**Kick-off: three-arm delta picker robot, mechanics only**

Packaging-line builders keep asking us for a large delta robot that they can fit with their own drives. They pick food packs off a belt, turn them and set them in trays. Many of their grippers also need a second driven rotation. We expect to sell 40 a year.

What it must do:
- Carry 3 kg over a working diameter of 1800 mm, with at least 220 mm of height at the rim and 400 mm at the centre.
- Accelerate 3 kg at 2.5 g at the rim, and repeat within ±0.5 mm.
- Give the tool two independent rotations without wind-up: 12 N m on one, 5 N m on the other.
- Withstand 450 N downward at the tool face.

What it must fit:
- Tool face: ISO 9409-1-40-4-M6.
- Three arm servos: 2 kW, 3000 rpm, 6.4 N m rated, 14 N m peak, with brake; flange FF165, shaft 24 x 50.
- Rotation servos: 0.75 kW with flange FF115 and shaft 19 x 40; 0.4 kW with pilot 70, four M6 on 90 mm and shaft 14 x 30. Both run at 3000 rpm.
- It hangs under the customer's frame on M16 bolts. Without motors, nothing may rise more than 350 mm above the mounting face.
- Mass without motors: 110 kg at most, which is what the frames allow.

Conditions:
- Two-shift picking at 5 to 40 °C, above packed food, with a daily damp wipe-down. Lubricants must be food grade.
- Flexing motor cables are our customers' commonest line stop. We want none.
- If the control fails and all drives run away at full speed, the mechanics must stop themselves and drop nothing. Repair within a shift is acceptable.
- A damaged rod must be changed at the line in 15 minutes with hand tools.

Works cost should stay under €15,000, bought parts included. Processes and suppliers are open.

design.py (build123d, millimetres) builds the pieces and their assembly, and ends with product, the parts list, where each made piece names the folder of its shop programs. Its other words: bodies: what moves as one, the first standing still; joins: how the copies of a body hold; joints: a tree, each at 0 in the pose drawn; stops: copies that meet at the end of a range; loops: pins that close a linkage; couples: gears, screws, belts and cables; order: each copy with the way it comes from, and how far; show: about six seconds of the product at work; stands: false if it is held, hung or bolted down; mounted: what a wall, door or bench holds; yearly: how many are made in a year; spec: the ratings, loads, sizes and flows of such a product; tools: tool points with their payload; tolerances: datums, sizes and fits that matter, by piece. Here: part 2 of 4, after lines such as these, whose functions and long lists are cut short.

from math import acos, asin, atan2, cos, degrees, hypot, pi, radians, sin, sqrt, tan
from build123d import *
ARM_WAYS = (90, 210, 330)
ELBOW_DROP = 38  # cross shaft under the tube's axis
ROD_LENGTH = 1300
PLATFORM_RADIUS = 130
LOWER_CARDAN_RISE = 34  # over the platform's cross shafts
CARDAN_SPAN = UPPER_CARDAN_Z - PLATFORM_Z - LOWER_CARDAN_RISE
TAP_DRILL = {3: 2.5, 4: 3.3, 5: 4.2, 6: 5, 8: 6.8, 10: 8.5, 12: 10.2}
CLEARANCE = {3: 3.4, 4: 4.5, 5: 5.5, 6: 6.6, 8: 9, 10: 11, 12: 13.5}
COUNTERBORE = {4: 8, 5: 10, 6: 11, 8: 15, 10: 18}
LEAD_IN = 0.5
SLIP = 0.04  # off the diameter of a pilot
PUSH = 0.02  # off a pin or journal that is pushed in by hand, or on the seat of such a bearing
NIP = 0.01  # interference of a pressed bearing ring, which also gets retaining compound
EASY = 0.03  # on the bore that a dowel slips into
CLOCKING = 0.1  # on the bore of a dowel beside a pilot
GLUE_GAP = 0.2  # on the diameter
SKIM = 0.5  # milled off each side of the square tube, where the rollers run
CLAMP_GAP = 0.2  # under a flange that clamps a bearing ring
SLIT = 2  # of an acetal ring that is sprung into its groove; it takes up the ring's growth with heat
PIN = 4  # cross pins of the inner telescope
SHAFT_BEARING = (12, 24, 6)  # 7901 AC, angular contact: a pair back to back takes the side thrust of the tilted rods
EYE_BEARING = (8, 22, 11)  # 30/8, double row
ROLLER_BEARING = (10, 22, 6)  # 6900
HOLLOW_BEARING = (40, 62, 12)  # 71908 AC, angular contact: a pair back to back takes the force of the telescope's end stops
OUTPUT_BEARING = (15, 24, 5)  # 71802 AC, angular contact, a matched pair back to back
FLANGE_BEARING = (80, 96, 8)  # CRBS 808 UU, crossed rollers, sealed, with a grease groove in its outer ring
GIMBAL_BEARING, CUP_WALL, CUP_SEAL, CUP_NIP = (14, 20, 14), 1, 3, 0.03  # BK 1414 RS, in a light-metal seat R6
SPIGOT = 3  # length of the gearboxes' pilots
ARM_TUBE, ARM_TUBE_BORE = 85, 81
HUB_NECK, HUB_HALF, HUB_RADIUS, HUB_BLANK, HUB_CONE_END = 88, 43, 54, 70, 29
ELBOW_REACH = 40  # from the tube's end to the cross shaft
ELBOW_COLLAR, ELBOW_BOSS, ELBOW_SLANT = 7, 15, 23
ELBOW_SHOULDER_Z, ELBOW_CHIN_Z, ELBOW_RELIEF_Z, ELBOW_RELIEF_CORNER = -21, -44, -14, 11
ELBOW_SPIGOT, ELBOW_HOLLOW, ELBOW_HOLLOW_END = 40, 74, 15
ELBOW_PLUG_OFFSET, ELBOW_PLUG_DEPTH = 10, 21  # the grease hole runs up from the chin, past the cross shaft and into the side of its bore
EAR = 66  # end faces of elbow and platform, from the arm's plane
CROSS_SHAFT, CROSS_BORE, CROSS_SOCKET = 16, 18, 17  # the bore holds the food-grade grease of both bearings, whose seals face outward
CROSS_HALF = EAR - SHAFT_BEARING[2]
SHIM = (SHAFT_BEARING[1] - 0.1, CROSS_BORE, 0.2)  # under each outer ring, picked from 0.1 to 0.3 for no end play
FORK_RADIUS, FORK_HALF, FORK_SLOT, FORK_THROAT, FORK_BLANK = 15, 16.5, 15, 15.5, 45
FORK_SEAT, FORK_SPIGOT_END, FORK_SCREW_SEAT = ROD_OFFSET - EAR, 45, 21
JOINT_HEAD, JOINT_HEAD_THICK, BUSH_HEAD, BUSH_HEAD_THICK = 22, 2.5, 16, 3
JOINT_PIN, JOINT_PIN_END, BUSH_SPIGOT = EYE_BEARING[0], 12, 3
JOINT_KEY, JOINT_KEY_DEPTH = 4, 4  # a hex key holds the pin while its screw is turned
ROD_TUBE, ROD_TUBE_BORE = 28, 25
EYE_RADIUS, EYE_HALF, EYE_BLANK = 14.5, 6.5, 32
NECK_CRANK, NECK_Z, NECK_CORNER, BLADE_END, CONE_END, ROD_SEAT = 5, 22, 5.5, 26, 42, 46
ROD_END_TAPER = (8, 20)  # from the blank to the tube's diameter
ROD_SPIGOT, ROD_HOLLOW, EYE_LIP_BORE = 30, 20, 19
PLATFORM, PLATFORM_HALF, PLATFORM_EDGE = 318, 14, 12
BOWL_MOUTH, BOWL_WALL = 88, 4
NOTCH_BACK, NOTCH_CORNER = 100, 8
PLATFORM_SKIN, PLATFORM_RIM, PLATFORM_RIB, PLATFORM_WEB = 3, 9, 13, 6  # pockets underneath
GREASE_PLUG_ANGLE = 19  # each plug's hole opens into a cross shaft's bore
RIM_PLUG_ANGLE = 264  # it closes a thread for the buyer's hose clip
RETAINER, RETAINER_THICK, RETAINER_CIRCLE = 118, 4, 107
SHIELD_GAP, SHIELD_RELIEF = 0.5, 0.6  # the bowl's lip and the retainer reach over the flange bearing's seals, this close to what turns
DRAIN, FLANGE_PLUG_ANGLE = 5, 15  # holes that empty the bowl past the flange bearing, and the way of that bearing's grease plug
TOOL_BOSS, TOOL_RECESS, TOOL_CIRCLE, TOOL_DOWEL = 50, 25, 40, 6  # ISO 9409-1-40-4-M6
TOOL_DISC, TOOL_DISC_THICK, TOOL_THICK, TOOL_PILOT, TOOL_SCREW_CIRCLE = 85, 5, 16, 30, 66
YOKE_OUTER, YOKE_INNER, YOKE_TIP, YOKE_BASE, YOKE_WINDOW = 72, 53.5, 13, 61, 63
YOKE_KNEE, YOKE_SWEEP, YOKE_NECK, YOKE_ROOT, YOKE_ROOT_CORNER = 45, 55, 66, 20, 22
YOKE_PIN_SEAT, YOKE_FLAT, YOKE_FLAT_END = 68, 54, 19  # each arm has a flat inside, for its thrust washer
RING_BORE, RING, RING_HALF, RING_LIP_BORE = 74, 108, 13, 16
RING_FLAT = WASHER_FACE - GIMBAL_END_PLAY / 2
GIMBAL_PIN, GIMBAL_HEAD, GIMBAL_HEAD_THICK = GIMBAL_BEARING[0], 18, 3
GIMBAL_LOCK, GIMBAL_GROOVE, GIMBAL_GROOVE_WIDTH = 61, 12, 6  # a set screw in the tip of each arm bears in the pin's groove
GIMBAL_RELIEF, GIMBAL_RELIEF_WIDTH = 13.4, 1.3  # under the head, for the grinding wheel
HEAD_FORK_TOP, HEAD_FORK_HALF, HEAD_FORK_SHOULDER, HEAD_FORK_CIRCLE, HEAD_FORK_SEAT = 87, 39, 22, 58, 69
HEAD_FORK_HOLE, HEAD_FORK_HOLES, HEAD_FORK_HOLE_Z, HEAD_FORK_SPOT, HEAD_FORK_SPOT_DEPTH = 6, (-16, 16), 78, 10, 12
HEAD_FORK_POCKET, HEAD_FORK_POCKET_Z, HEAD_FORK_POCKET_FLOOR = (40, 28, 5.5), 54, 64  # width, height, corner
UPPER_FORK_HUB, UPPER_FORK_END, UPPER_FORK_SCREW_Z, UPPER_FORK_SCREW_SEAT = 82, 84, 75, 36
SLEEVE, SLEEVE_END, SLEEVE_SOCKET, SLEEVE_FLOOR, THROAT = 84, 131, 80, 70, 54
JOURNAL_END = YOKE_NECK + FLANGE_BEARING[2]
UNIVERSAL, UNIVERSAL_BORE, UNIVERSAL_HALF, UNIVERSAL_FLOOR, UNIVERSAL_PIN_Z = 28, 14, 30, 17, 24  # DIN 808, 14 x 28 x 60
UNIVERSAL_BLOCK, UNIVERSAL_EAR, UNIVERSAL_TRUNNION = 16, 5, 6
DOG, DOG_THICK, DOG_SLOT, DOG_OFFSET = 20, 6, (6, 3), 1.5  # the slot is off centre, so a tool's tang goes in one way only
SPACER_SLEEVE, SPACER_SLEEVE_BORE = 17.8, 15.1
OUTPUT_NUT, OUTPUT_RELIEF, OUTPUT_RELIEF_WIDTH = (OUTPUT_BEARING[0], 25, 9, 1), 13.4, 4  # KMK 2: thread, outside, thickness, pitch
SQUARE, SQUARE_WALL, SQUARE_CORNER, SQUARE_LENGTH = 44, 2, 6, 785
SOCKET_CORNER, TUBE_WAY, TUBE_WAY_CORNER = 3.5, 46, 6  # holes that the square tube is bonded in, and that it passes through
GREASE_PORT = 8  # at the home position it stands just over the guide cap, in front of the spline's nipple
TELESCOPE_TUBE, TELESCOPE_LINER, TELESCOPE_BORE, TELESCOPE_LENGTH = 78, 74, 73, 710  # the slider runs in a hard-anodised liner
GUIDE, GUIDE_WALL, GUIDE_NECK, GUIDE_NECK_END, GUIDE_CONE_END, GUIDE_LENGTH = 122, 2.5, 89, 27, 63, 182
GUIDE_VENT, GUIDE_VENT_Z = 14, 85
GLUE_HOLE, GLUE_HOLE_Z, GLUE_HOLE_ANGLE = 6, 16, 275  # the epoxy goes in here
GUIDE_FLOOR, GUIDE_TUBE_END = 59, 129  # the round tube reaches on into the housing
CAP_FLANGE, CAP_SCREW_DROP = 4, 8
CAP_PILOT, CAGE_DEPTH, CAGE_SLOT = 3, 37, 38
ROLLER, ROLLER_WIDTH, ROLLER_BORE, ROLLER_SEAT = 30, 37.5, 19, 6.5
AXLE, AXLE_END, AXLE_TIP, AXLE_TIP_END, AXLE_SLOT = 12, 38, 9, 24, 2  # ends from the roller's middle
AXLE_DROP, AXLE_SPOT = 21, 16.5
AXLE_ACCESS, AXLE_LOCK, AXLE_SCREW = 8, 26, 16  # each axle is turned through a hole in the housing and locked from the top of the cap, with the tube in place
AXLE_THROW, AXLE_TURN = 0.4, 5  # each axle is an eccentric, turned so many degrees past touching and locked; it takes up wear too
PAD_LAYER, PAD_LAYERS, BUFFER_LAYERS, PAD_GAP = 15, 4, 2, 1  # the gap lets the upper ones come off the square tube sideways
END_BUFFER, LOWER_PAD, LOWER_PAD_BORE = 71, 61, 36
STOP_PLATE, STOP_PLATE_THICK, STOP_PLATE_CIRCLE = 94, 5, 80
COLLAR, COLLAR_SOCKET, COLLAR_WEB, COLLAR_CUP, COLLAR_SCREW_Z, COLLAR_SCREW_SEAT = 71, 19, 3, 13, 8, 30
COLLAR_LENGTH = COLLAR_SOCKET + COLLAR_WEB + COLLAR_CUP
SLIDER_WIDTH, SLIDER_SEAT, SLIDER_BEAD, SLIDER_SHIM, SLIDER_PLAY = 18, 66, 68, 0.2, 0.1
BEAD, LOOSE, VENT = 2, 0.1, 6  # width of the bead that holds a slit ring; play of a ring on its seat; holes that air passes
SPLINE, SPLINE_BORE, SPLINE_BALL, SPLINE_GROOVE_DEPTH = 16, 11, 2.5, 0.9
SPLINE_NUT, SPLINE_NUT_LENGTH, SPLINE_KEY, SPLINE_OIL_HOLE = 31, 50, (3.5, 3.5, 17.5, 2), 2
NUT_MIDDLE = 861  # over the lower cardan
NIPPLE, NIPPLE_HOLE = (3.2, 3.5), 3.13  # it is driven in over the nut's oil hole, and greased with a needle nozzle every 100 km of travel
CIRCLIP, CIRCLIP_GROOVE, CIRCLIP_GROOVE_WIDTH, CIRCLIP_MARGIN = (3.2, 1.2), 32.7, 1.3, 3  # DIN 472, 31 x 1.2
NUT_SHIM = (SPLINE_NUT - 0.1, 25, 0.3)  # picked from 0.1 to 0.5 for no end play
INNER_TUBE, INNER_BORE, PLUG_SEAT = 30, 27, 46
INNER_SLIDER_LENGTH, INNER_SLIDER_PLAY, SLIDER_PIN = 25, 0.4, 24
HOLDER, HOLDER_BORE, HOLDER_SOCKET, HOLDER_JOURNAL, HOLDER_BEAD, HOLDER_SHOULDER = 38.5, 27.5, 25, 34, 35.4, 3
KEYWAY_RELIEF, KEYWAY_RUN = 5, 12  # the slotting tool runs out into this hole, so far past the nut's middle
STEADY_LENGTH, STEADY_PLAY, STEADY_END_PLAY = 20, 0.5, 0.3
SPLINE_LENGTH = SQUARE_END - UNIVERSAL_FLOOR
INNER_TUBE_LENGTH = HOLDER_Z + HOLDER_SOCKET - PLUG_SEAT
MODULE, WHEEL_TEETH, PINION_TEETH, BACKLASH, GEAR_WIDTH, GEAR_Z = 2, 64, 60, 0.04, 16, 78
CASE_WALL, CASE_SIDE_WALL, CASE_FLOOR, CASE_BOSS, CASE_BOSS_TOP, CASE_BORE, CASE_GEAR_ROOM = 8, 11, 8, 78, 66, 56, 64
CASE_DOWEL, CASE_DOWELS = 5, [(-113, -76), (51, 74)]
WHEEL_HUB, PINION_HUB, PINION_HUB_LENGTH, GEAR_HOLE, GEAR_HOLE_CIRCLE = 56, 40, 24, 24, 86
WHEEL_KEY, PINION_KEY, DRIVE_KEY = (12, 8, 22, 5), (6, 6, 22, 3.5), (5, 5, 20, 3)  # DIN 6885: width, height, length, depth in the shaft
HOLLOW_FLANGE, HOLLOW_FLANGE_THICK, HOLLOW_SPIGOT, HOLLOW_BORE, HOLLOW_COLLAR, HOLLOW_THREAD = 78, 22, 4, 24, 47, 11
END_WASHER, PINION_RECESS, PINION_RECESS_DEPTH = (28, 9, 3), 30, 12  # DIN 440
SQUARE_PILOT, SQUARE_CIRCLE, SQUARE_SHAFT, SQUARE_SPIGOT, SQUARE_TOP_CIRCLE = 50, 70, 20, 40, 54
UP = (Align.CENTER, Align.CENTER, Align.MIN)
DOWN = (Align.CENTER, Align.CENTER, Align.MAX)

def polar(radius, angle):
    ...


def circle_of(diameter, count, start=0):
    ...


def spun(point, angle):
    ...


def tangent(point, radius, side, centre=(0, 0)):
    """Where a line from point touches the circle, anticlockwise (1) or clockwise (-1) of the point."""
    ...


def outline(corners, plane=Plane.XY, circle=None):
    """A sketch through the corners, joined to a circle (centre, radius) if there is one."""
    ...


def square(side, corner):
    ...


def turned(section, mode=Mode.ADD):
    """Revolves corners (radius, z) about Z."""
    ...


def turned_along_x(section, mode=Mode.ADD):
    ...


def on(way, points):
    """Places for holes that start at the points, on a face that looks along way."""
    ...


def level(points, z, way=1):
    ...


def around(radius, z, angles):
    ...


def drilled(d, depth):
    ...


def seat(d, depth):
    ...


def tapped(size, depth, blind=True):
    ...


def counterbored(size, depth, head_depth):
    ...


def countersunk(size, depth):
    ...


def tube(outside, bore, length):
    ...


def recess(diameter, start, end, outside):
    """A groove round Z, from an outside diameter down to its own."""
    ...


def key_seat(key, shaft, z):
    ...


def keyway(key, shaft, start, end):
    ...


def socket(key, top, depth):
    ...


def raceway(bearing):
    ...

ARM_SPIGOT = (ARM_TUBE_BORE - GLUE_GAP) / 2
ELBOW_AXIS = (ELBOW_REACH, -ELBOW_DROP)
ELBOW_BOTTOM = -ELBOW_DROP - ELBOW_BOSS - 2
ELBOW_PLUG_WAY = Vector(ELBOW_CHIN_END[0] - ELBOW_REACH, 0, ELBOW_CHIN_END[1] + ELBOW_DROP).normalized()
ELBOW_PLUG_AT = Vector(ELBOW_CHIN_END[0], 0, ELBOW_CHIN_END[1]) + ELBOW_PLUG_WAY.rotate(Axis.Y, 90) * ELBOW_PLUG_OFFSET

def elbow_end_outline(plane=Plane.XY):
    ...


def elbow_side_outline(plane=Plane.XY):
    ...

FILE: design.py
def elbow_relief(plane=Plane.XY):
    """Room for the rod behind each ear."""
    back = ELBOW_REACH - ELBOW_BOSS
    with BuildSketch(plane) as sketch:
        add(outline([(0, ELBOW_RELIEF_Z), (0, ELBOW_BOTTOM), (ELBOW_REACH, ELBOW_BOTTOM), ELBOW_AXIS, (back, -ELBOW_DROP), (back, ELBOW_RELIEF_Z, ELBOW_RELIEF_CORNER)]))
        with Locations(ELBOW_AXIS):
            Circle(ELBOW_BOSS, mode=Mode.SUBTRACT)
    return sketch.sketch


def make_elbow():
    with BuildPart() as part:
        extrude(elbow_end_outline(Plane.YZ), ELBOW_REACH + 2 * ELBOW_BOSS)
        extrude(elbow_side_outline(Plane.XZ), EAR + 1, both=True, mode=Mode.INTERSECT)
        for way in (1, -1):
            extrude(elbow_relief(Plane.XZ.offset(way * HUB_HALF)), way * EAR, mode=Mode.SUBTRACT)
        turned_along_x([(0, -ELBOW_SPIGOT), (ARM_SPIGOT, -ELBOW_SPIGOT, -1), (ARM_SPIGOT, 0), (ARM_TUBE / 2, 0), (ARM_TUBE / 2, ELBOW_COLLAR), (0, ELBOW_COLLAR)])
        with on((-1, 0, 0), [(-ELBOW_SPIGOT, 0, 0)]):
            drilled(ELBOW_HOLLOW, ELBOW_SPIGOT + ELBOW_HOLLOW_END)
        for way in (1, -1):
            with on((0, way, 0), [(ELBOW_REACH, way * EAR, -ELBOW_DROP)]):
                seat(SHAFT_BEARING[1] - NIP, SHAFT_BEARING[2] + SHIM[2])
                drilled(CROSS_BORE, EAR)
        with on(ELBOW_PLUG_WAY, [ELBOW_PLUG_AT]):
            tapped(5, 8, blind=False)
            drilled(TAP_DRILL[5], ELBOW_PLUG_DEPTH)
    return part.part


# ================================================================ Rods and their joints
JOURNAL, CROSS_FLOOR = SHAFT_BEARING[0], CROSS_HALF - CROSS_SOCKET
CROSS_END = [(CROSS_SHAFT / 2, CROSS_HALF, -0.3), ((JOURNAL + EASY) / 2, CROSS_HALF, -0.3), ((JOURNAL + EASY) / 2, CROSS_FLOOR), (0, CROSS_FLOOR)]
CROSS_SECTION = CROSS_END + [(r, -z, *edge) for r, z, *edge in reversed(CROSS_END)]


def make_cross_shaft():
    with BuildPart() as part:
        turned(CROSS_SECTION)
        for way in (1, -1):
            with level([(0, 0)], way * CROSS_FLOOR, way):
                tapped(5, 12)
    return part.part


FORK_COLLAR = raceway(SHAFT_BEARING) / 2 - 0.1
FORK_SECTION = [(CLEARANCE[5] / 2, -FORK_SPIGOT_END), (JOURNAL / 2 - 0.005, -FORK_SPIGOT_END, -LEAD_IN), (JOURNAL / 2 - 0.005, -FORK_SEAT), (FORK_COLLAR, -FORK_SEAT), (FORK_COLLAR, 1 - FORK_SEAT),
                (FORK_BLANK / 2, -FORK_RADIUS), (FORK_BLANK / 2, FORK_RADIUS + 1), (CLEARANCE[5] / 2, FORK_RADIUS + 1)]


def fork_outline(plane=Plane.XY):
    return outline([(-FORK_RADIUS, 0), (-FORK_RADIUS, -FORK_SPIGOT_END), (FORK_RADIUS, -FORK_SPIGOT_END), (FORK_RADIUS, 0)], plane, ((0, 0), FORK_RADIUS))


def make_joint_fork():
    with BuildPart() as part:
        turned(FORK_SECTION)
        extrude(fork_outline(Plane.YZ), FORK_HALF, both=True, mode=Mode.INTERSECT)
        with Locations((0, 0, -FORK_THROAT)):
            Box(FORK_SLOT, FORK_BLANK, FORK_BLANK, align=UP, mode=Mode.SUBTRACT)
            drilled(COUNTERBORE[5], FORK_SCREW_SEAT - FORK_THROAT)
        for way in (1, -1):
            with on((way, 0, 0), [(way * FORK_HALF, 0, 0)]):
                seat(JOINT_PIN, FORK_HALF)
    return part.part


EYE_FACE = EYE_BEARING[2] / 2
JOINT_SHANK, JOINT_PIN_TOP, BUSH_TOP = (JOINT_PIN - NIP) / 2, -FORK_HALF - JOINT_HEAD_THICK, FORK_HALF + BUSH_HEAD_THICK
JOINT_PIN_SECTION = [(0, JOINT_PIN_TOP), (JOINT_HEAD / 2, JOINT_PIN_TOP, -1), (JOINT_HEAD / 2, -FORK_HALF), (JOINT_SHANK, -FORK_HALF), (JOINT_SHANK, JOINT_PIN_END, -LEAD_IN), (0, JOINT_PIN_END)]
JOINT_BUSH_SECTION = [(0, FORK_HALF - BUSH_SPIGOT), ((JOINT_PIN - SLIP) / 2, FORK_HALF - BUSH_SPIGOT, -0.3), ((JOINT_PIN - SLIP) / 2, FORK_HALF), (BUSH_HEAD / 2, FORK_HALF), (BUSH_HEAD / 2, BUSH_TOP, -1), (0, BUSH_TOP)]


def make_joint_pin():
    with BuildPart() as part:
        turned(JOINT_PIN_SECTION)
        with level([(0, 0)], JOINT_PIN_END):
            tapped(5, 11)
        socket(JOINT_KEY, JOINT_PIN_TOP + JOINT_KEY_DEPTH, JOINT_KEY_DEPTH)
        with level([(0, 0)], JOINT_PIN_TOP, -1):
            drilled(JOINT_KEY, JOINT_KEY_DEPTH + 2)  # with room for the broach's chips
    return part.part


def make_joint_bush():
    with BuildPart() as part:
        turned(JOINT_BUSH_SECTION)
        with level([(0, 0)], BUSH_TOP):
            countersunk(5, BUSH_TOP)
    return part.part


ROD_PLUG = (ROD_TUBE_BORE - GLUE_GAP) / 2
ROD_END_SECTION = [(0, -EYE_RADIUS - 1), (EYE_BLANK / 2, -EYE_RADIUS - 1), (EYE_BLANK / 2, ROD_END_TAPER[0]), (ROD_TUBE / 2, ROD_END_TAPER[1]), (ROD_TUBE / 2, ROD_SEAT), (ROD_PLUG, ROD_SEAT), (ROD_PLUG, ROD_SEAT + ROD_SPIGOT, -1), (0, ROD_SEAT + ROD_SPIGOT)]
ROD_END_TOP = ROD_SEAT + ROD_SPIGOT


def rod_end_outline(plane=Plane.XY):
    """The eye, and the neck that is cranked outward round the fork."""
    inner = -EYE_BLANK / 2
    run = NECK_CRANK - inner
    throat = (NECK_CRANK - run / 2, NECK_Z - run / 2)
    with BuildSketch(plane) as sketch:
        add(outline([(EYE_RADIUS, 0), (EYE_RADIUS, ROD_END_TOP), (inner, ROD_END_TOP), (inner, NECK_Z + run), (NECK_CRANK, NECK_Z, NECK_CORNER), throat, (0, 0)], circle=((0, 0), EYE_RADIUS)))
        fillet(sketch.vertices().sort_by_distance((*throat, 0))[0], NECK_CORNER)
    return sketch.sketch


BLADE_FLARE = BLADE_END + (CONE_END - BLADE_END) * (EYE_BLANK / 2 - EYE_HALF) / (ROD_TUBE / 2 - EYE_HALF)
BLADE_SIDE = [(EYE_HALF, -EYE_BLANK), (EYE_HALF, BLADE_END, 8), (EYE_BLANK / 2, BLADE_FLARE), (EYE_BLANK / 2, ROD_END_TOP)]
BLADE_OUTLINE = BLADE_SIDE + [(-x, *rest) for x, *rest in reversed(BLADE_SIDE)]


def make_rod_end():
    with BuildPart() as part:
        turned(ROD_END_SECTION)
        extrude(rod_end_outline(Plane.YZ), EYE_BLANK, both=True, mode=Mode.INTERSECT)
        extrude(outline(BLADE_OUTLINE, Plane.XZ), EYE_BLANK, both=True, mode=Mode.INTERSECT)
        with level([(0, 0)], ROD_END_TOP):
            drilled(ROD_HOLLOW, ROD_SPIGOT)
        with on((1, 0, 0), [(EYE_HALF, 0, 0)]):
            seat(EYE_BEARING[1] - NIP, EYE_HALF + EYE_FACE)
            drilled(EYE_LIP_BORE, 2 * EYE_HALF)
    return part.part


def make_rod_tube():
    return tube(ROD_TUBE, ROD_TUBE_BORE, ROD_LENGTH - 2 * ROD_SEAT)


# ================================================================ Platform
BEARING_TOP, PLATFORM_BOTTOM = LOWER_CARDAN_RISE - YOKE_NECK, LOWER_CARDAN_RISE - JOURNAL_END
BOWL_FLOOR, BOWL_LIP = BEARING_TOP + 2, FLANGE_BEARING[1] / 2 - 2.5
BOWL_FOOT = BOWL_LIP + 8
UPPER_SHIELD, LOWER_SHIELD = raceway(FLANGE_BEARING) / 2 + SHIELD_GAP, TOOL_DISC / 2 + SHIELD_GAP
BOWL_UNDER = BOWL_FOOT + (BOWL_MOUTH - BOWL_FOOT) * (-PLATFORM_HALF - BOWL_FLOOR) / (PLATFORM_HALF - BOWL_FLOOR) + 2 * BOWL_WALL
PLATFORM_SECTION = [(FLANGE_BEARING[1] / 2, PLATFORM_BOTTOM + CLAMP_GAP, -LEAD_IN), (RETAINER / 2, PLATFORM_BOTTOM + CLAMP_GAP), (RETAINER / 2, BOWL_FLOOR), (BOWL_UNDER, -PLATFORM_HALF), (PLATFORM / 2, -PLATFORM_HALF, PLATFORM_EDGE),
                    (PLATFORM / 2, PLATFORM_HALF, PLATFORM_EDGE), (BOWL_MOUTH, PLATFORM_HALF, 12), (BOWL_FOOT, BOWL_FLOOR), (UPPER_SHIELD, BOWL_FLOOR), (UPPER_SHIELD, BEARING_TOP + SHIELD_RELIEF),
                    (BOWL_LIP, BEARING_TOP + SHIELD_RELIEF), (BOWL_LIP, BEARING_TOP), (FLANGE_BEARING[1] / 2, BEARING_TOP)]
RETAINER_HOLES, DRAINS = circle_of(RETAINER_CIRCLE, 6), circle_of(RETAINER_CIRCLE, 6, 30)
FLANGE_PLUG_Z = (PLATFORM_BOTTOM + BOWL_FLOOR) / 2
GREASE_PLUG_ANGLES = [way + side * GREASE_PLUG_ANGLE for way in ARM_WAYS for side in (1, -1)]


def platform_notches():
    with BuildSketch() as sketch:
        for way in ARM_WAYS:
            for side in (1, -1):
                add(outline([spun((r, side * t, *edge), way) for r, t, *edge in [(NOTCH_BACK, EAR, NOTCH_CORNER), (PLATFORM / 2, EAR), (PLATFORM / 2, 2 * EAR), (NOTCH_BACK, 2 * EAR)]]))
    return sketch.sketch


def platform_pockets():
    """One pocket behind each cross shaft, and one between each pair of arms. The webs between them tie each bearing seat to the bowl."""
    inner, outer = BOWL_MOUTH + BOWL_WALL, PLATFORM / 2 - PLATFORM_RIM
    with BuildSketch(Plane.XY.offset(PLATFORM_HALF - PLATFORM_SKIN)) as sketch:
        Circle(outer)
        Circle(inner, mode=Mode.SUBTRACT)
        with PolarLocations(0, 3, ARM_WAYS[0]):
            with Locations((PLATFORM_RADIUS - PLATFORM_RIB, 0)):
                Rectangle(PLATFORM / 4, PLATFORM, align=(Align.MIN, Align.CENTER), mode=Mode.SUBTRACT)
            for side, start in ((1, Align.MIN), (-1, Align.MAX)):
                with Locations((NOTCH_BACK - BOWL_WALL, side * (EAR - PLATFORM_WEB))):
                    Rectangle(PLATFORM / 4, PLATFORM / 4, align=(Align.MIN, start), mode=Mode.SUBTRACT)
                    Rectangle(PLATFORM / 4, PLATFORM_WEB, align=(Align.MAX, start), mode=Mode.SUBTRACT)
        fillet(sketch.vertices(), 7.5)
    return sketch.sketch


def make_platform():
    with BuildPart() as part:
        turned(PLATFORM_SECTION)
        extrude(platform_notches(), PLATFORM_HALF + 1, both=True, mode=Mode.SUBTRACT)
        extrude(platform_pockets(), -2 * PLATFORM_HALF, mode=Mode.SUBTRACT)
        for way in ARM_WAYS:
            for side in (1, -1):
                with on((*polar(side, way + 90), 0), [(*spun((PLATFORM_RADIUS, side * EAR), way), 0)]):
                    seat(SHAFT_BEARING[1] - NIP, SHAFT_BEARING[2] + SHIM[2])
                    drilled(CROSS_BORE, EAR)
        with around(PLATFORM / 2, 0, GREASE_PLUG_ANGLES):
            tapped(5, 8, blind=False)
            drilled(TAP_DRILL[5], 16)
        with around(PLATFORM / 2, 0, [RIM_PLUG_ANGLE]):
            tapped(5, PLATFORM_RIM + 1, blind=False)
        with level(RETAINER_HOLES, PLATFORM_BOTTOM + CLAMP_GAP, -1):
            tapped(4, 16, blind=False)
        with level(DRAINS, PLATFORM_BOTTOM + CLAMP_GAP, -1):
            drilled(DRAIN, 16)
        with around(RETAINER / 2, FLANGE_PLUG_Z, [FLANGE_PLUG_ANGLE]):
            tapped(5, 8, blind=False)
            drilled(TAP_DRILL[5], 12)
    return part.part


RETAINER_SECTION = [(BOWL_LIP, 0), (BOWL_LIP, -SHIELD_RELIEF), (LOWER_SHIELD, -SHIELD_RELIEF), (LOWER_SHIELD, -RETAINER_THICK), (RETAINER / 2, -RETAINER_THICK, -LEAD_IN), (RETAINER / 2, 0)]


def make_bearing_retainer():
    with BuildPart() as part:
        turned(RETAINER_SECTION)
        with level(RETAINER_HOLES, -RETAINER_THICK, -1):
            countersunk(4, RETAINER_THICK)
        with level(DRAINS, 0):
            drilled(DRAIN, RETAINER_THICK)
    return part.part


TOOL_SCREWS, TOOL_HOLES = circle_of(TOOL_SCREW_CIRCLE, 6), circle_of(TOOL_CIRCLE, 4, 45)
TOOL_SECTION = [(TOOL_PILOT / 2, 0, -LEAD_IN), (TOOL_DISC / 2, 0), (TOOL_DISC / 2, TOOL_DISC_THICK, -LEAD_IN), (TOOL_BOSS / 2, TOOL_DISC_THICK), (TOOL_BOSS / 2, TOOL_THICK, -1),
                (TOOL_RECESS / 2, TOOL_THICK, -1), (TOOL_RECESS / 2, SPIGOT + LEAD_IN), (TOOL_PILOT / 2, SPIGOT + LEAD_IN)]


def make_tool_flange():
    with BuildPart() as part:
        turned(TOOL_SECTION)
        with level(TOOL_SCREWS, TOOL_DISC_THICK):
            countersunk(4, TOOL_DISC_THICK)
        with level(TOOL_HOLES, TOOL_THICK):
            tapped(6, TOOL_THICK, blind=False)
        with level([(TOOL_CIRCLE / 2, 0)], TOOL_THICK):
            drilled(TOOL_DOWEL, TOOL_THICK)
    return part.part


# ================================================================ Cardans
YOKE_RIM = -YOKE_TIP - 1
BELL_INSIDE = [(THROAT / 2, YOKE_BASE), (YOKE_INNER, YOKE_KNEE, 45), (YOKE_INNER, YOKE_RIM)]
BELL_OUTSIDE = [(YOKE_OUTER, YOKE_RIM), (YOKE_OUTER, YOKE_KNEE, YOKE_SWEEP)]
HEAD_FORK_SECTION = [(HOLLOW_BORE / 2, YOKE_BASE), (YOKE_INNER, YOKE_BASE, 20), (YOKE_INNER, YOKE_RIM), (YOKE_OUTER, YOKE_RIM), (YOKE_OUTER, HEAD_FORK_TOP, HEAD_FORK_SHOULDER),
                     (HOLLOW_BEARING[0] / 2, HEAD_FORK_TOP, -LEAD_IN), (HOLLOW_BEARING[0] / 2, HEAD_FORK_TOP - HOLLOW_SPIGOT - 0.1), (HOLLOW_BORE / 2, HEAD_FORK_TOP - HOLLOW_SPIGOT - 0.1)]
UPPER_FORK_BORE = SQUARE - 2 * SQUARE_WALL
UPPER_FORK_SECTION = [(UPPER_FORK_BORE / 2, YOKE_BASE), *BELL_INSIDE, *BELL_OUTSIDE, (UPPER_FORK_HUB / 2, YOKE_NECK, 6), (UPPER_FORK_HUB / 2, UPPER_FORK_END, -1), (UPPER_FORK_BORE / 2, UPPER_FORK_END)]
TUBE_SOCKET = (TELESCOPE_TUBE + GLUE_GAP) / 2
LOWER_FORK_SECTION = [(LOWER_PAD_BORE / 2, YOKE_BASE), *BELL_INSIDE, *BELL_OUTSIDE, (SLEEVE / 2, YOKE_NECK, 6), (SLEEVE / 2, SLEEVE_END, -1), (TUBE_SOCKET, SLEEVE_END, -LEAD_IN), (TUBE_SOCKET, SLEEVE_SOCKET),
                      (TELESCOPE_BORE / 2, SLEEVE_SOCKET), (TELESCOPE_BORE / 2, SLEEVE_FLOOR), (LOWER_PAD_BORE / 2, SLEEVE_FLOOR)]
OUTPUT_FORK_FACE, OUTPUT_FORK_END = JOURNAL_END - CLAMP_GAP, JOURNAL_END + SPIGOT
# Both outer rings are pressed against the fork's rib; a lock nut clamps the inner rings, with a sleeve between them that is faced to the rib's length
OUTPUT_SEAT, OUTPUT_RIB, OUTPUT_RIB_LENGTH = (OUTPUT_BEARING[1] - NIP) / 2, OUTPUT_BEARING[1] / 2 - 1.5, OUTPUT_FORK_END - YOKE_BASE - 2 * OUTPUT_BEARING[2]
OUTPUT_FORK_SECTION = [(OUTPUT_SEAT, YOKE_BASE, -LEAD_IN), *BELL_INSIDE, *BELL_OUTSIDE, (raceway(FLANGE_BEARING) / 2, YOKE_NECK - 2.5), (raceway(FLANGE_BEARING) / 2, YOKE_NECK), (FLANGE_BEARING[0] / 2, YOKE_NECK),
                       (FLANGE_BEARING[0] / 2, OUTPUT_FORK_FACE, -LEAD_IN), ((TOOL_PILOT - SLIP) / 2, OUTPUT_FORK_FACE), ((TOOL_PILOT - SLIP) / 2, OUTPUT_FORK_END, -LEAD_IN), (OUTPUT_SEAT, OUTPUT_FORK_END, -LEAD_IN),
                       (OUTPUT_SEAT, OUTPUT_FORK_END - OUTPUT_BEARING[2]), (OUTPUT_RIB, OUTPUT_FORK_END - OUTPUT_BEARING[2]), (OUTPUT_RIB, YOKE_BASE + OUTPUT_BEARING[2]), (OUTPUT_SEAT, YOKE_BASE + OUTPUT_BEARING[2])]
GIMBAL_LOCKS = circle_of(2 * GIMBAL_LOCK, 2)
HEAD_FORK_SIDE = [(YOKE_TIP + 5, 32, 12), (HEAD_FORK_HALF, 48, 12), (HEAD_FORK_HALF, HEAD_FORK_TOP + 1)]


def bell_side(window, end):
    return [(YOKE_ROOT, window, YOKE_ROOT_CORNER), (YOKE_OUTER + 1, window), (YOKE_OUTER + 1, end + 1)]


UPPER_FORK_SIDE, LOWER_FORK_SIDE, OUTPUT_FORK_SIDE = bell_side(YOKE_WINDOW, UPPER_FORK_END), bell_side(YOKE_WINDOW, SLEEVE_END), bell_side(YOKE_BASE + 0.5, OUTPUT_FORK_END)


def yoke_outline(side, plane=Plane.XY):
    """What stays of a turned bell: an arm round each pin."""
    right = [tangent(side[0], YOKE_TIP, -1), *side]
    return outline(right + [(-u, *rest) for u, *rest in reversed(right)] + [(0, 0)], plane, ((0, 0), YOKE_TIP))


def yoke(section, side):
    turned(section)
    extrude(yoke_outline(side, Plane.YZ), YOKE_OUTER + 1, both=True, mode=Mode.INTERSECT)
    Box(2 * YOKE_FLAT, YOKE_OUTER, 2 * YOKE_FLAT_END, mode=Mode.SUBTRACT)
    with around(YOKE_OUTER, 0, (0, 180)):
        drilled(GIMBAL_HEAD + 1, YOKE_OUTER - YOKE_PIN_SEAT)
    with around(YOKE_PIN_SEAT, 0, (0, 180)):
        seat(GIMBAL_PIN, YOKE_PIN_SEAT - RING_FLAT)
    with level(GIMBAL_LOCKS, -YOKE_TIP, -1):
        tapped(5, YOKE_TIP, blind=False)


HEAD_FORK_SCREWS, HEAD_FORK_DOWEL = circle_of(HEAD_FORK_CIRCLE, 6), polar(HEAD_FORK_CIRCLE / 2, 90)


def head_fork_pocket(side=1):
    with BuildSketch(Plane.YZ.offset(side * HEAD_FORK_POCKET_FLOOR)) as sketch:
        with Locations((0, HEAD_FORK_POCKET_Z)):
            RectangleRounded(*HEAD_FORK_POCKET)
    return sketch.sketch


def make_head_fork():
    with BuildPart() as part:
        yoke(HEAD_FORK_SECTION, HEAD_FORK_SIDE)
        with level(HEAD_FORK_SCREWS, YOKE_KNEE, -1):
            counterbored(6, HEAD_FORK_TOP, HEAD_FORK_SEAT - YOKE_KNEE)
        with level([HEAD_FORK_DOWEL], HEAD_FORK_TOP):
            seat(CASE_DOWEL + CLOCKING, HEAD_FORK_TOP - YOKE_KNEE)
        for way in (1, -1):
            with on((way, 0, 0), [(way * YOKE_OUTER, y, HEAD_FORK_HOLE_Z) for y in HEAD_FORK_HOLES]):
                drilled(HEAD_FORK_SPOT, HEAD_FORK_SPOT_DEPTH)
                drilled(HEAD_FORK_HOLE, HEAD_FORK_SPOT_DEPTH + HEAD_FORK_HOLE)
            extrude(head_fork_pocket(way), way * (YOKE_OUTER - HEAD_FORK_POCKET_FLOOR + 1), mode=Mode.SUBTRACT)
    return part.part


QUARTERS, DIAGONALS = (0, 90, 180, 270), (45, 135, 225, 315)
SQUARE_HOLE, SQUARE_WAY = square(SQUARE + GLUE_GAP, SOCKET_CORNER), square(TUBE_WAY, TUBE_WAY_CORNER)


def make_upper_fork():
    with BuildPart() as part:
        yoke(UPPER_FORK_SECTION, UPPER_FORK_SIDE)
        extrude(outline(SQUARE_HOLE, Plane.XY.offset(YOKE_NECK)), UPPER_FORK_END - YOKE_NECK, mode=Mode.SUBTRACT)
        with around(UPPER_FORK_HUB / 2, UPPER_FORK_SCREW_Z, QUARTERS):
            drilled(COUNTERBORE[5], UPPER_FORK_HUB / 2 - UPPER_FORK_SCREW_SEAT)
            tapped(5, UPPER_FORK_HUB / 2, blind=False)
    return part.part


def make_lower_fork():
    with BuildPart() as part:
        yoke(LOWER_FORK_SECTION, LOWER_FORK_SIDE)
    return part.part


def make_output_fork():
    with BuildPart() as part:
        yoke(OUTPUT_FORK_SECTION, OUTPUT_FORK_SIDE)
        with level(TOOL_SCREWS, OUTPUT_FORK_FACE):
            tapped(4, 20, blind=False)
    return part.part


RING_SECTION = [(RING_BORE / 2, -RING_HALF, -1), (RING / 2, -RING_HALF, -1), (RING / 2, RING_HALF, -1), (RING_BORE / 2, RING_HALF, -1)]


def make_gimbal_ring():
    with BuildPart() as part:
        turned(RING_SECTION)
        Box(2 * RING_FLAT, 2 * RING_FLAT, RING, mode=Mode.INTERSECT)
        with around(RING_FLAT, 0, QUARTERS):
            seat(GIMBAL_BEARING[1] - CUP_NIP, GIMBAL_BEARING[2])
            drilled(RING_LIP_BORE, RING_FLAT / 2)
    return part.part


GIMBAL_SHANK, GIMBAL_PIN_TIP, GIMBAL_PIN_TOP = (GIMBAL_PIN - NIP) / 2, YOKE_FLAT - GIMBAL_BEARING[2], YOKE_PIN_SEAT + GIMBAL_HEAD_THICK
GIMBAL_GROOVES = [(GIMBAL_GROOVE, GIMBAL_LOCK - GIMBAL_GROOVE_WIDTH / 2, GIMBAL_LOCK + GIMBAL_GROOVE_WIDTH / 2), (GIMBAL_RELIEF, YOKE_PIN_SEAT - GIMBAL_RELIEF_WIDTH, YOKE_PIN_SEAT)]

def gimbal_pin_section(stock=0):
    return [(0, GIMBAL_PIN_TIP), (GIMBAL_SHANK + stock, GIMBAL_PIN_TIP, -LEAD_IN - stock), (GIMBAL_SHANK + stock, YOKE_PIN_SEAT), (GIMBAL_HEAD / 2, YOKE_PIN_SEAT), (GIMBAL_HEAD / 2, GIMBAL_PIN_TOP, -1), (0, GIMBAL_PIN_TOP)]


def make_gimbal_pin():
    """Case-hardened and ground, with no step where it leaves the arm: 235 MPa in bending under an end stop."""
    with BuildPart() as part:
        turned(gimbal_pin_section())
        for groove in GIMBAL_GROOVES:
            recess(*groove, GIMBAL_PIN)
        with level([(0, 0)], GIMBAL_PIN_TOP):
            tapped(5, 7)  # for a screw to draw it out by
    return part.part


def make_universal_yoke():
    """Half of a bought DIN 808 joint."""
    throat = UNIVERSAL_FLOOR - 2
    with BuildPart() as part:
        turned([(0, -UNIVERSAL_EAR - 1), (UNIVERSAL / 2, -UNIVERSAL_EAR - 1), (UNIVERSAL / 2, UNIVERSAL_HALF, -1), (0, UNIVERSAL_HALF)])
        ear = [(UNIVERSAL_EAR, 0), (UNIVERSAL_EAR, throat, 2), (UNIVERSAL, throat), (UNIVERSAL, UNIVERSAL_HALF)]
        extrude(outline(ear + [(-u, *rest) for u, *rest in reversed(ear)], Plane.YZ, ((0, 0), UNIVERSAL_EAR)), UNIVERSAL, both=True, mode=Mode.INTERSECT)
        Box(UNIVERSAL_BLOCK + 0.1, UNIVERSAL, 2 * throat, mode=Mode.SUBTRACT)
        with level([(0, 0)], UNIVERSAL_HALF):
            seat(UNIVERSAL_BORE, UNIVERSAL_HALF - UNIVERSAL_FLOOR)
        Cylinder(UNIVERSAL_TRUNNION / 2, UNIVERSAL, rotation=(0, 90, 0), mode=Mode.SUBTRACT)
        with Locations((0, 0, UNIVERSAL_PIN_Z)):
            Cylinder(PIN / 2, UNIVERSAL, rotation=(90, 0, 0), mode=Mode.SUBTRACT)
    return part.part


def make_universal_cross():
    with BuildPart() as part:
        Box(UNIVERSAL_BLOCK, UNIVERSAL_BLOCK, UNIVERSAL_BLOCK)
        Sphere(UNIVERSAL_BLOCK * 0.6, mode=Mode.INTERSECT)
        for turn in ((0, 90, 0), (90, 0, 0)):
            Cylinder((UNIVERSAL_TRUNNION - SLIP) / 2, UNIVERSAL - 1, rotation=turn)
    return part.part


# ================================================================ Telescopes
def cross_hole(z, across):
    with Locations((0, 0, z)):
        Cylinder(PIN / 2, across, rotation=(90, 0, 0), mode=Mode.SUBTRACT)


SQUARE_PEGS = [(5.3, UPPER_FORK_SCREW_Z - YOKE_NECK), (4.2, SQUARE_LENGTH - COLLAR_SOCKET + COLLAR_SCREW_Z)]  # the tips of the fork's and the collar's screws stand in these holes
GREASE_PORT_Z = round(CARDAN_SPAN - NUT_MIDDLE - YOKE_NECK)


def make_square_tube():
    with BuildPart() as part:
        with BuildSketch():
            RectangleRounded(SQUARE + 2 * SKIM, SQUARE + 2 * SKIM, SQUARE_CORNER)
            Rectangle(SQUARE, SQUARE, mode=Mode.INTERSECT)
            RectangleRounded(SQUARE - 2 * SQUARE_WALL, SQUARE - 2 * SQUARE_WALL, SQUARE_CORNER - SKIM - SQUARE_WALL, mode=Mode.SUBTRACT)
        extrude(amount=SQUARE_LENGTH)
        for d, z in SQUARE_PEGS:
            with around(SQUARE / 2, z, QUARTERS):
                drilled(d, SQUARE_WALL)
        with around(SQUARE / 2, GREASE_PORT_Z, [0]):
            drilled(GREASE_PORT, SQUARE_WALL)
    return part.part


def make_telescope_tube():
    return tube(TELESCOPE_TUBE, TELESCOPE_LINER, TELESCOPE_LENGTH)


def make_telescope_liner():
    return tube(TELESCOPE_LINER, TELESCOPE_BORE, TELESCOPE_LENGTH)


GUIDE_INSIDE, AXLE_RADIUS = GUIDE / 2 - GUIDE_WALL, (SQUARE + ROLLER) / 2
GUIDE_SECTION = [(TUBE_SOCKET, 0, -LEAD_IN), (GUIDE_NECK / 2, 0, -1), (GUIDE_NECK / 2, GUIDE_NECK_END, 20), (GUIDE / 2, GUIDE_CONE_END, 20), (GUIDE / 2, GUIDE_LENGTH), (GUIDE_INSIDE, GUIDE_LENGTH, -LEAD_IN),
                 (GUIDE_INSIDE, GUIDE_FLOOR + 10), (GUIDE_INSIDE - 5, GUIDE_FLOOR), (TUBE_SOCKET, GUIDE_FLOOR)]


def axle_holes(y, z=-AXLE_DROP):
    """A place on each axle's line, y from the middle of its roller."""
    return Locations(*[Plane(origin=(*spun((AXLE_RADIUS, y), a), z), z_dir=(*polar(1, a + 90), 0)) for a in QUARTERS])


def make_guide_housing():
    with BuildPart() as part:
        turned(GUIDE_SECTION)
        with around(GUIDE / 2, GUIDE_LENGTH - CAP_SCREW_DROP, DIAGONALS):
            drilled(CLEARANCE[5], 2 * GUIDE_WALL)
        with around(GUIDE / 2, GUIDE_VENT_Z, [0]):
            drilled(GUIDE_VENT, 2 * GUIDE_WALL)
        with around(GUIDE_NECK / 2, GLUE_HOLE_Z, [GLUE_HOLE_ANGLE]):
            drilled(GLUE_HOLE, GUIDE_NECK / 4)
        with axle_holes(GUIDE / 2, GUIDE_LENGTH - AXLE_DROP):
            drilled(AXLE_ACCESS, GUIDE / 2)
    return part.part


CAGE = GUIDE_INSIDE - SLIP
GUIDE_CAP_SECTION = [(0, -CAGE_DEPTH), (CAGE, -CAGE_DEPTH, -1), (CAGE, 0), (GUIDE / 2, 0), (GUIDE / 2, CAP_FLANGE, -1.5), (0, CAP_FLANGE)]
AXLE_LOCKS, STOP_PLATE_HOLES = [spun((AXLE_RADIUS, AXLE_LOCK), a) for a in QUARTERS], circle_of(STOP_PLATE_CIRCLE, 4, 45)


def make_guide_cap():
    """Four posts hang from the flange, with a roller between each two."""
    with BuildPart() as part:
        turned(GUIDE_CAP_SECTION)
        extrude(outline(SQUARE_WAY), CAGE_DEPTH, both=True, mode=Mode.SUBTRACT)
        with Locations((0, 0, -CAP_PILOT)):
            for turn in (0, 90):
                Box(GUIDE, CAGE_SLOT, CAGE_DEPTH, rotation=(0, 0, turn), align=DOWN, mode=Mode.SUBTRACT)
        with axle_holes(GUIDE / 2):
            drilled(AXLE_SPOT, GUIDE / 2 - AXLE_END)
        with axle_holes(AXLE_END):
            seat(AXLE, AXLE_END)
            drilled(AXLE_TIP, AXLE_END + AXLE_TIP_END + 1)
        with level(AXLE_LOCKS, CAP_FLANGE):
            tapped(5, CAP_FLANGE + AXLE_DROP, blind=False)
        with level(STOP_PLATE_HOLES, -CAGE_DEPTH, -1):
            tapped(4, 9)
        with around(CAGE, -CAP_SCREW_DROP, DIAGONALS):
            tapped(5, 12)
    return part.part


ROLLER_HALF, ROLLER_GRIP = ROLLER_WIDTH / 2, (ROLLER_BEARING[1] - 2 * SLIP) / 2
ROLLER_END = [(ROLLER / 2, ROLLER_HALF, -LEAD_IN), (ROLLER_GRIP, ROLLER_HALF, -LEAD_IN), (ROLLER_GRIP, ROLLER_HALF - ROLLER_SEAT), (ROLLER_BORE / 2, ROLLER_HALF - ROLLER_SEAT)]
ROLLER_SECTION = ROLLER_END + [(r, -z, *edge) for r, z, *edge in reversed(ROLLER_END)]


def make_guide_roller():
    with BuildPart() as part:
        turned(ROLLER_SECTION)
    return part.part


AXLE_SHANK, AXLE_PEG, AXLE_SEAT = ((d - PUSH) / 2 for d in (AXLE, AXLE_TIP, ROLLER_BEARING[0]))
AXLE_SECTION = [(0, -AXLE_TIP_END), (AXLE_PEG, -AXLE_TIP_END, -LEAD_IN), (AXLE_PEG, -CAGE_SLOT / 2), (AXLE_SHANK, -CAGE_SLOT / 2), (AXLE_SHANK, AXLE_END, -LEAD_IN), (0, AXLE_END)]


def make_roller_axle():
    with BuildPart() as part:
        turned(AXLE_SECTION)
        with BuildSketch():
            Circle(AXLE)
            with Locations((AXLE_THROW, 0)):
                Circle(AXLE_SEAT, mode=Mode.SUBTRACT)
        extrude(amount=CAGE_SLOT / 2, both=True, mode=Mode.SUBTRACT)
        with Locations((0, 0, AXLE_END)):
            Box(AXLE, AXLE_SLOT, AXLE_SLOT, align=DOWN, mode=Mode.SUBTRACT)  # for a screwdriver; it points along the throw
    return part.part


def round_the_tube(diameter):
    """A disc that the square tube passes through."""
    with BuildSketch() as sketch:
        Circle(diameter / 2)
        add(outline(SQUARE_WAY), mode=Mode.SUBTRACT)
    return sketch.sketch


def make_stop_plate():
    with BuildPart() as part:
        extrude(round_the_tube(STOP_PLATE), STOP_PLATE_THICK)
        with level(STOP_PLATE_HOLES, 0, -1):
            countersunk(4, STOP_PLATE_THICK)
    return part.part


def end_buffer_outline():
    with BuildSketch() as sketch:
        add(round_the_tube(END_BUFFER))
        Rectangle(END_BUFFER, PAD_GAP, align=(Align.MIN, Align.CENTER), mode=Mode.SUBTRACT)
    return sketch.sketch


def upper_pad_outline():
    """Half a layer, parted from corner to corner of the tube."""
    with BuildSketch() as sketch:
        add(round_the_tube(END_BUFFER))
        with Locations(polar(PAD_GAP / 2, 45)):
            Rectangle(END_BUFFER, END_BUFFER + 2, rotation=45, align=(Align.MIN, Align.CENTER), mode=Mode.INTERSECT)
    return sketch.sketch


def lower_pad_outline():
    with BuildSketch() as sketch:
        Circle(LOWER_PAD / 2)
        Circle(LOWER_PAD_BORE / 2, mode=Mode.SUBTRACT)
    return sketch.sketch


def make_end_buffer():
    with BuildPart() as part:
        extrude(end_buffer_outline(), PAD_LAYER)
    return part.part


def make_upper_crush_pad():
    with BuildPart() as part:
        extrude(upper_pad_outline(), PAD_LAYER)
    return part.part


def make_lower_crush_pad():
    with BuildPart() as part:
        extrude(lower_pad_outline(), PAD_LAYER)
    return part.part


CUP_FLOOR, CUP_BORE = COLLAR_SOCKET + COLLAR_WEB, LOWER_PAD + 2 * GLUE_GAP
SLIDER_Z = COLLAR_LENGTH - BEAD - SLIDER_WIDTH - LOOSE
SLIDER_GROOVE = (SLIDER_SEAT, SLIDER_Z, COLLAR_LENGTH - BEAD)
COLLAR_SECTION = [(LOWER_PAD_BORE / 2, 0), (COLLAR / 2, 0, -LEAD_IN), (COLLAR / 2, SLIDER_Z), (SLIDER_BEAD / 2, SLIDER_Z), (SLIDER_BEAD / 2, COLLAR_LENGTH, -1),
                  (CUP_BORE / 2, COLLAR_LENGTH, -LEAD_IN), (CUP_BORE / 2, CUP_FLOOR), (LOWER_PAD_BORE / 2, CUP_FLOOR)]


def make_stop_collar():
    """The tube's end stands on the web, and the lower crush pad hangs in the cup under it."""
    with BuildPart() as part:
        turned(COLLAR_SECTION)
        recess(*SLIDER_GROOVE, SLIDER_BEAD)
        extrude(outline(SQUARE_HOLE), COLLAR_SOCKET, mode=Mode.SUBTRACT)
        with around(COLLAR / 2, COLLAR_SCREW_Z, QUARTERS):
            drilled(COUNTERBORE[4], COLLAR / 2 - COLLAR_SCREW_SEAT)
            tapped(4, COLLAR / 2, blind=False)
    return part.part


def slide_ring(outside, bore, length):
    return [(bore / 2, 0), (outside / 2, 0, -1), (outside / 2, length, -1), (bore / 2, length)]


def slit_ring(section):
    turned(section)
    Box(section[1][0] + 1, SLIT, section[2][1], align=(Align.MIN, Align.CENTER, Align.MIN), mode=Mode.SUBTRACT)


SLIDER_BORE = SLIDER_SEAT + 2 * SLIDER_SHIM
SLIDER_SECTION = slide_ring(TELESCOPE_BORE - SLIDER_PLAY, SLIDER_BORE, SLIDER_WIDTH)
INNER_SLIDER_SECTION = slide_ring(INNER_BORE - INNER_SLIDER_PLAY, SPLINE + LOOSE, INNER_SLIDER_LENGTH)
STEADY_SECTION = slide_ring(SQUARE - 2 * SQUARE_WALL - STEADY_PLAY, HOLDER_JOURNAL + 2 * LOOSE, STEADY_LENGTH)


def make_slider():
    """It carries no torque and no stop force."""
    with BuildPart() as part:
        slit_ring(SLIDER_SECTION)
    return part.part


def make_slider_shim():
    return tube(SLIDER_BORE, SLIDER_SEAT, SLIDER_WIDTH)


def make_inner_slider():
    with BuildPart() as part:
        turned(INNER_SLIDER_SECTION)
        cross_hole(INNER_SLIDER_LENGTH / 2, INNER_BORE)
    return part.part


def make_steady():
    with BuildPart() as part:
        slit_ring(STEADY_SECTION)
    return part.part


STUB, INNER_PLUG = (UNIVERSAL_BORE - SLIP / 2) / 2, (INNER_BORE - GLUE_GAP) / 2
SPLINE_PINS, SPLINE_STUB = (UNIVERSAL_PIN_Z - UNIVERSAL_FLOOR, SPLINE_LENGTH - INNER_SLIDER_LENGTH / 2), UNIVERSAL_HALF + 1 - UNIVERSAL_FLOOR
SPLINE_ROWS = circle_of(SPLINE + SPLINE_BALL - 2 * SPLINE_GROOVE_DEPTH, 4, 45)


def make_spline_shaft():
    """Bought with its stub ground and its pin holes made."""
    with BuildPart() as part:
        turned([(SPLINE_BORE / 2, 0), (STUB, 0, -LEAD_IN), (STUB, SPLINE_STUB), (SPLINE / 2, SPLINE_STUB), (SPLINE / 2, SPLINE_LENGTH, -LEAD_IN), (SPLINE_BORE / 2, SPLINE_LENGTH)])
        with level(SPLINE_ROWS, SPLINE_LENGTH):
            drilled(SPLINE_BALL, SPLINE_LENGTH)
        for z in SPLINE_PINS:
            cross_hole(z, UNIVERSAL)
    return part.part


def make_spline_nut():
    # its preloaded rows of balls are drawn as ribs, and its wipers are left out
    with BuildPart() as part:
        turned([((SPLINE + LOOSE) / 2, 0), (SPLINE_NUT / 2, 0, -LEAD_IN), (SPLINE_NUT / 2, SPLINE_NUT_LENGTH, -LEAD_IN), ((SPLINE + LOOSE) / 2, SPLINE_NUT_LENGTH)])
        with level(SPLINE_ROWS, 0):
            Cylinder(SPLINE_BALL / 2, SPLINE_NUT_LENGTH, align=UP)
        key_seat(SPLINE_KEY, SPLINE_NUT, SPLINE_NUT_LENGTH / 2)
        with around(SPLINE_NUT / 2, SPLINE_NUT_LENGTH / 2, [180]):
            drilled(SPLINE_OIL_HOLE, SPLINE_NUT / 2)
    return part.part


HOLDER_NECK, NUT_Z = BEAD + STEADY_LENGTH + STEADY_END_PLAY, HOLDER_SOCKET + HOLDER_SHOULDER
NUT_KEY_Z, NUT_SEAT, CIRCLIP_Z = NUT_Z + SPLINE_NUT_LENGTH / 2, (SPLINE_NUT + PUSH) / 2, NUT_Z + SPLINE_NUT_LENGTH + NUT_SHIM[2]
CIRCLIP_GROOVE_ENDS = (CIRCLIP_Z + CIRCLIP[1] - CIRCLIP_GROOVE_WIDTH, CIRCLIP_Z + CIRCLIP[1])
HOLDER_LENGTH, KEYWAY_END, STEADY_GROOVE = CIRCLIP_GROOVE_ENDS[1] + CIRCLIP_MARGIN, NUT_KEY_Z - KEYWAY_RUN, (HOLDER_JOURNAL, BEAD, HOLDER_NECK)
HOLDER_SECTION = [((INNER_TUBE + GLUE_GAP) / 2, 0, -LEAD_IN), (HOLDER_BEAD / 2, 0, -0.8), (HOLDER_BEAD / 2, HOLDER_NECK), (HOLDER / 2, HOLDER_NECK), (HOLDER / 2, HOLDER_LENGTH, -LEAD_IN), (NUT_SEAT, HOLDER_LENGTH, -LEAD_IN),
                  (NUT_SEAT, NUT_Z), (HOLDER_BORE / 2, NUT_Z), (HOLDER_BORE / 2, HOLDER_SOCKET), ((INNER_TUBE + GLUE_GAP) / 2, HOLDER_SOCKET)]


def make_nut_holder():
    """The nut slides in with its key, which the closed keyway shuts in; shoulder and circlip hold it both ways."""
    start, end = CIRCLIP_GROOVE_ENDS
    with BuildPart() as part:
        turned(HOLDER_SECTION)
        recess(*STEADY_GROOVE, HOLDER_BEAD)
        with level([(0, 0)], end):
            drilled(CIRCLIP_GROOVE, end - start)
        with around(HOLDER / 2, KEYWAY_END, [0]):
            drilled(KEYWAY_RELIEF, HOLDER / 4)
        keyway(SPLINE_KEY, SPLINE_NUT, KEYWAY_END, HOLDER_LENGTH)
        with around(HOLDER / 2, NUT_KEY_Z, [180]):
            drilled(NIPPLE_HOLE, HOLDER / 4)
    return part.part


INNER_VENTS = (SLEEVE_FLOOR - PLUG_SEAT + VENT, INNER_TUBE_LENGTH - HOLDER_SOCKET - VENT)


def make_inner_tube():
    with BuildPart() as part:
        add(tube(INNER_TUBE, INNER_BORE, INNER_TUBE_LENGTH))
        for z in INNER_VENTS:
            with around(INNER_TUBE / 2, z, (0, 180)):
                drilled(VENT, 3)
    return part.part


PLUG_SECTION = [(0, UNIVERSAL_FLOOR), (STUB, UNIVERSAL_FLOOR, -LEAD_IN), (STUB, UNIVERSAL_HALF + 1), (9, UNIVERSAL_HALF + 1), (9, PLUG_SEAT - 8), (INNER_TUBE / 2, PLUG_SEAT - 3), (INNER_TUBE / 2, PLUG_SEAT),
                (INNER_PLUG, PLUG_SEAT), (INNER_PLUG, SLEEVE_FLOOR, -1), (0, SLEEVE_FLOOR)]


def make_tube_plug():
    with BuildPart() as part:
        turned(PLUG_SECTION)
        cross_hole(UNIVERSAL_PIN_Z, UNIVERSAL)
    return part.part


DOG_END, OUTPUT_JOURNAL, OUTPUT_NUT_Z = OUTPUT_FORK_END + DOG_THICK, (OUTPUT_BEARING[0] - NIP) / 2, YOKE_BASE - OUTPUT_RIB_LENGTH
OUTPUT_THREAD = (OUTPUT_NUT_Z - OUTPUT_NUT[2] - 1, OUTPUT_NUT_Z + 1)
OUTPUT_RELIEFS = [(OUTPUT_RELIEF, OUTPUT_THREAD[0] - OUTPUT_RELIEF_WIDTH, OUTPUT_THREAD[0]), (OUTPUT_RELIEF, OUTPUT_THREAD[1], OUTPUT_THREAD[1] + OUTPUT_RELIEF_WIDTH / 2)]
OUTPUT_SHAFT_SECTION = [(0, UNIVERSAL_FLOOR + 0.5), (STUB, UNIVERSAL_FLOOR + 0.5, -LEAD_IN), (STUB, OUTPUT_THREAD[0]), (OUTPUT_JOURNAL, OUTPUT_THREAD[0] + LEAD_IN),
                        (OUTPUT_JOURNAL, OUTPUT_FORK_END), (raceway(OUTPUT_BEARING) / 2, OUTPUT_FORK_END), (DOG / 2, OUTPUT_FORK_END + 1), (DOG / 2, DOG_END, -LEAD_IN), (0, DOG_END)]


def make_output_shaft():
    with BuildPart() as part:
        turned(OUTPUT_SHAFT_SECTION)
        for relief in OUTPUT_RELIEFS:
            recess(*relief, OUTPUT_BEARING[0])
        cross_hole(UNIVERSAL_PIN_Z, UNIVERSAL)
        with Locations((0, DOG_OFFSET, DOG_END)):
            Box(DOG, *DOG_SLOT, align=DOWN, mode=Mode.SUBTRACT)
    return part.part


def sleeve_section(outside, bore, length):
    return [(bore / 2, 0), (outside / 2, 0, -0.2), (outside / 2, length, -0.2), (bore / 2, length)]


SLEEVE_SECTION = sleeve_section(SPACER_SLEEVE, SPACER_SLEEVE_BORE, OUTPUT_RIB_LENGTH)


def make_output_sleeve():
    with BuildPart() as part:
        turned(SLEEVE_SECTION)
    return part.part


# ================================================================ Top drive
def gear_outline(teeth, plane):
    """Involute teeth of 20 degrees, the first on +X."""
    pitch, pressure = MODULE * teeth / 2, radians(20)
    base, radii = pitch * cos(pressure), (pitch - 1.25 * MODULE, pitch, pitch + MODULE)
    half = [degrees((pi * MODULE / 2 - BACKLASH) / (2 * pitch) + tan(pressure) - pressure - tan(acos(base / r)) + acos(base / r)) for r in radii]
    with BuildSketch(plane) as sketch:
        with BuildLine():
            for k in range(teeth):
                at, step = 360 * k / teeth, 360 / teeth
                ThreePointArc(*[polar(r, at - h) for r, h in zip(radii, half)])
                ThreePointArc(*[polar(radii[2], at + f * half[2]) for f in (-1, 0, 1)])
                ThreePointArc(*[polar(r, at + h) for r, h in zip(radii, half)])
                ThreePointArc(*[polar(radii[0], at + a) for a in (half[0], step / 2, step - half[0])])
        make_face()
    return sketch.sketch


def gear_section(teeth, bore, hub, hub_length, edge):
    tip, end = MODULE * (teeth + 2) / 2, GEAR_WIDTH + hub_length
    return [(tip, 0), (tip, GEAR_WIDTH), (hub / 2, GEAR_WIDTH), (hub / 2, end, -edge), (bore / 2, end, -LEAD_IN)]


GEAR_HOLES = circle_of(GEAR_HOLE_CIRCLE, 8, 22.5)
WHEEL_BORE = HOLLOW_BEARING[0] + PUSH
WHEEL_SECTION = gear_section(WHEEL_TEETH, WHEEL_BORE, WHEEL_HUB, GEAR_Z - CASE_BOSS_TOP, 4.5) + [(WHEEL_BORE / 2, 0, -LEAD_IN)]
PINION_SECTION = gear_section(PINION_TEETH, SQUARE_SHAFT, PINION_HUB, PINION_HUB_LENGTH, 1) + [(SQUARE_SHAFT / 2, PINION_RECESS_DEPTH), (PINION_RECESS / 2, PINION_RECESS_DEPTH), (PINION_RECESS / 2, 0, -LEAD_IN)]


def gear(teeth, section, key, bore):
    """Cut from bar that is sold quenched and tempered; the teeth get food-grade grease before the lid goes on."""
    length = section[4][1]
    turned([(r + 1, z) for r, z in section[:2]] + section[2:])
    extrude(gear_outline(teeth, Plane.XY), length, dir=(0, 0, 1), mode=Mode.INTERSECT)
    with level(GEAR_HOLES, GEAR_WIDTH):
        drilled(GEAR_HOLE, GEAR_WIDTH)
    keyway(key, bore, 0, length)


def make_gear_wheel():
    with BuildPart() as part:
        gear(WHEEL_TEETH, WHEEL_SECTION, WHEEL_KEY, HOLLOW_BEARING[0])
    return part.part


def make_pinion():
    with BuildPart() as part:
        gear(PINION_TEETH, PINION_SECTION, PINION_KEY, SQUARE_SHAFT)
    return part.part


# The lower bearing is pressed on the hollow shaft and slips into the housing; the upper one is pressed into the housing, and the lock nut slides its inner ring onto the spacer
HOLLOW_JOURNAL, HOLLOW_SHANK, CASE_SEATS = (HOLLOW_BEARING[0] + NIP) / 2, (HOLLOW_BEARING[0] - PUSH) / 2, (HOLLOW_BEARING[1] + PUSH, HOLLOW_BEARING[1] - NIP)
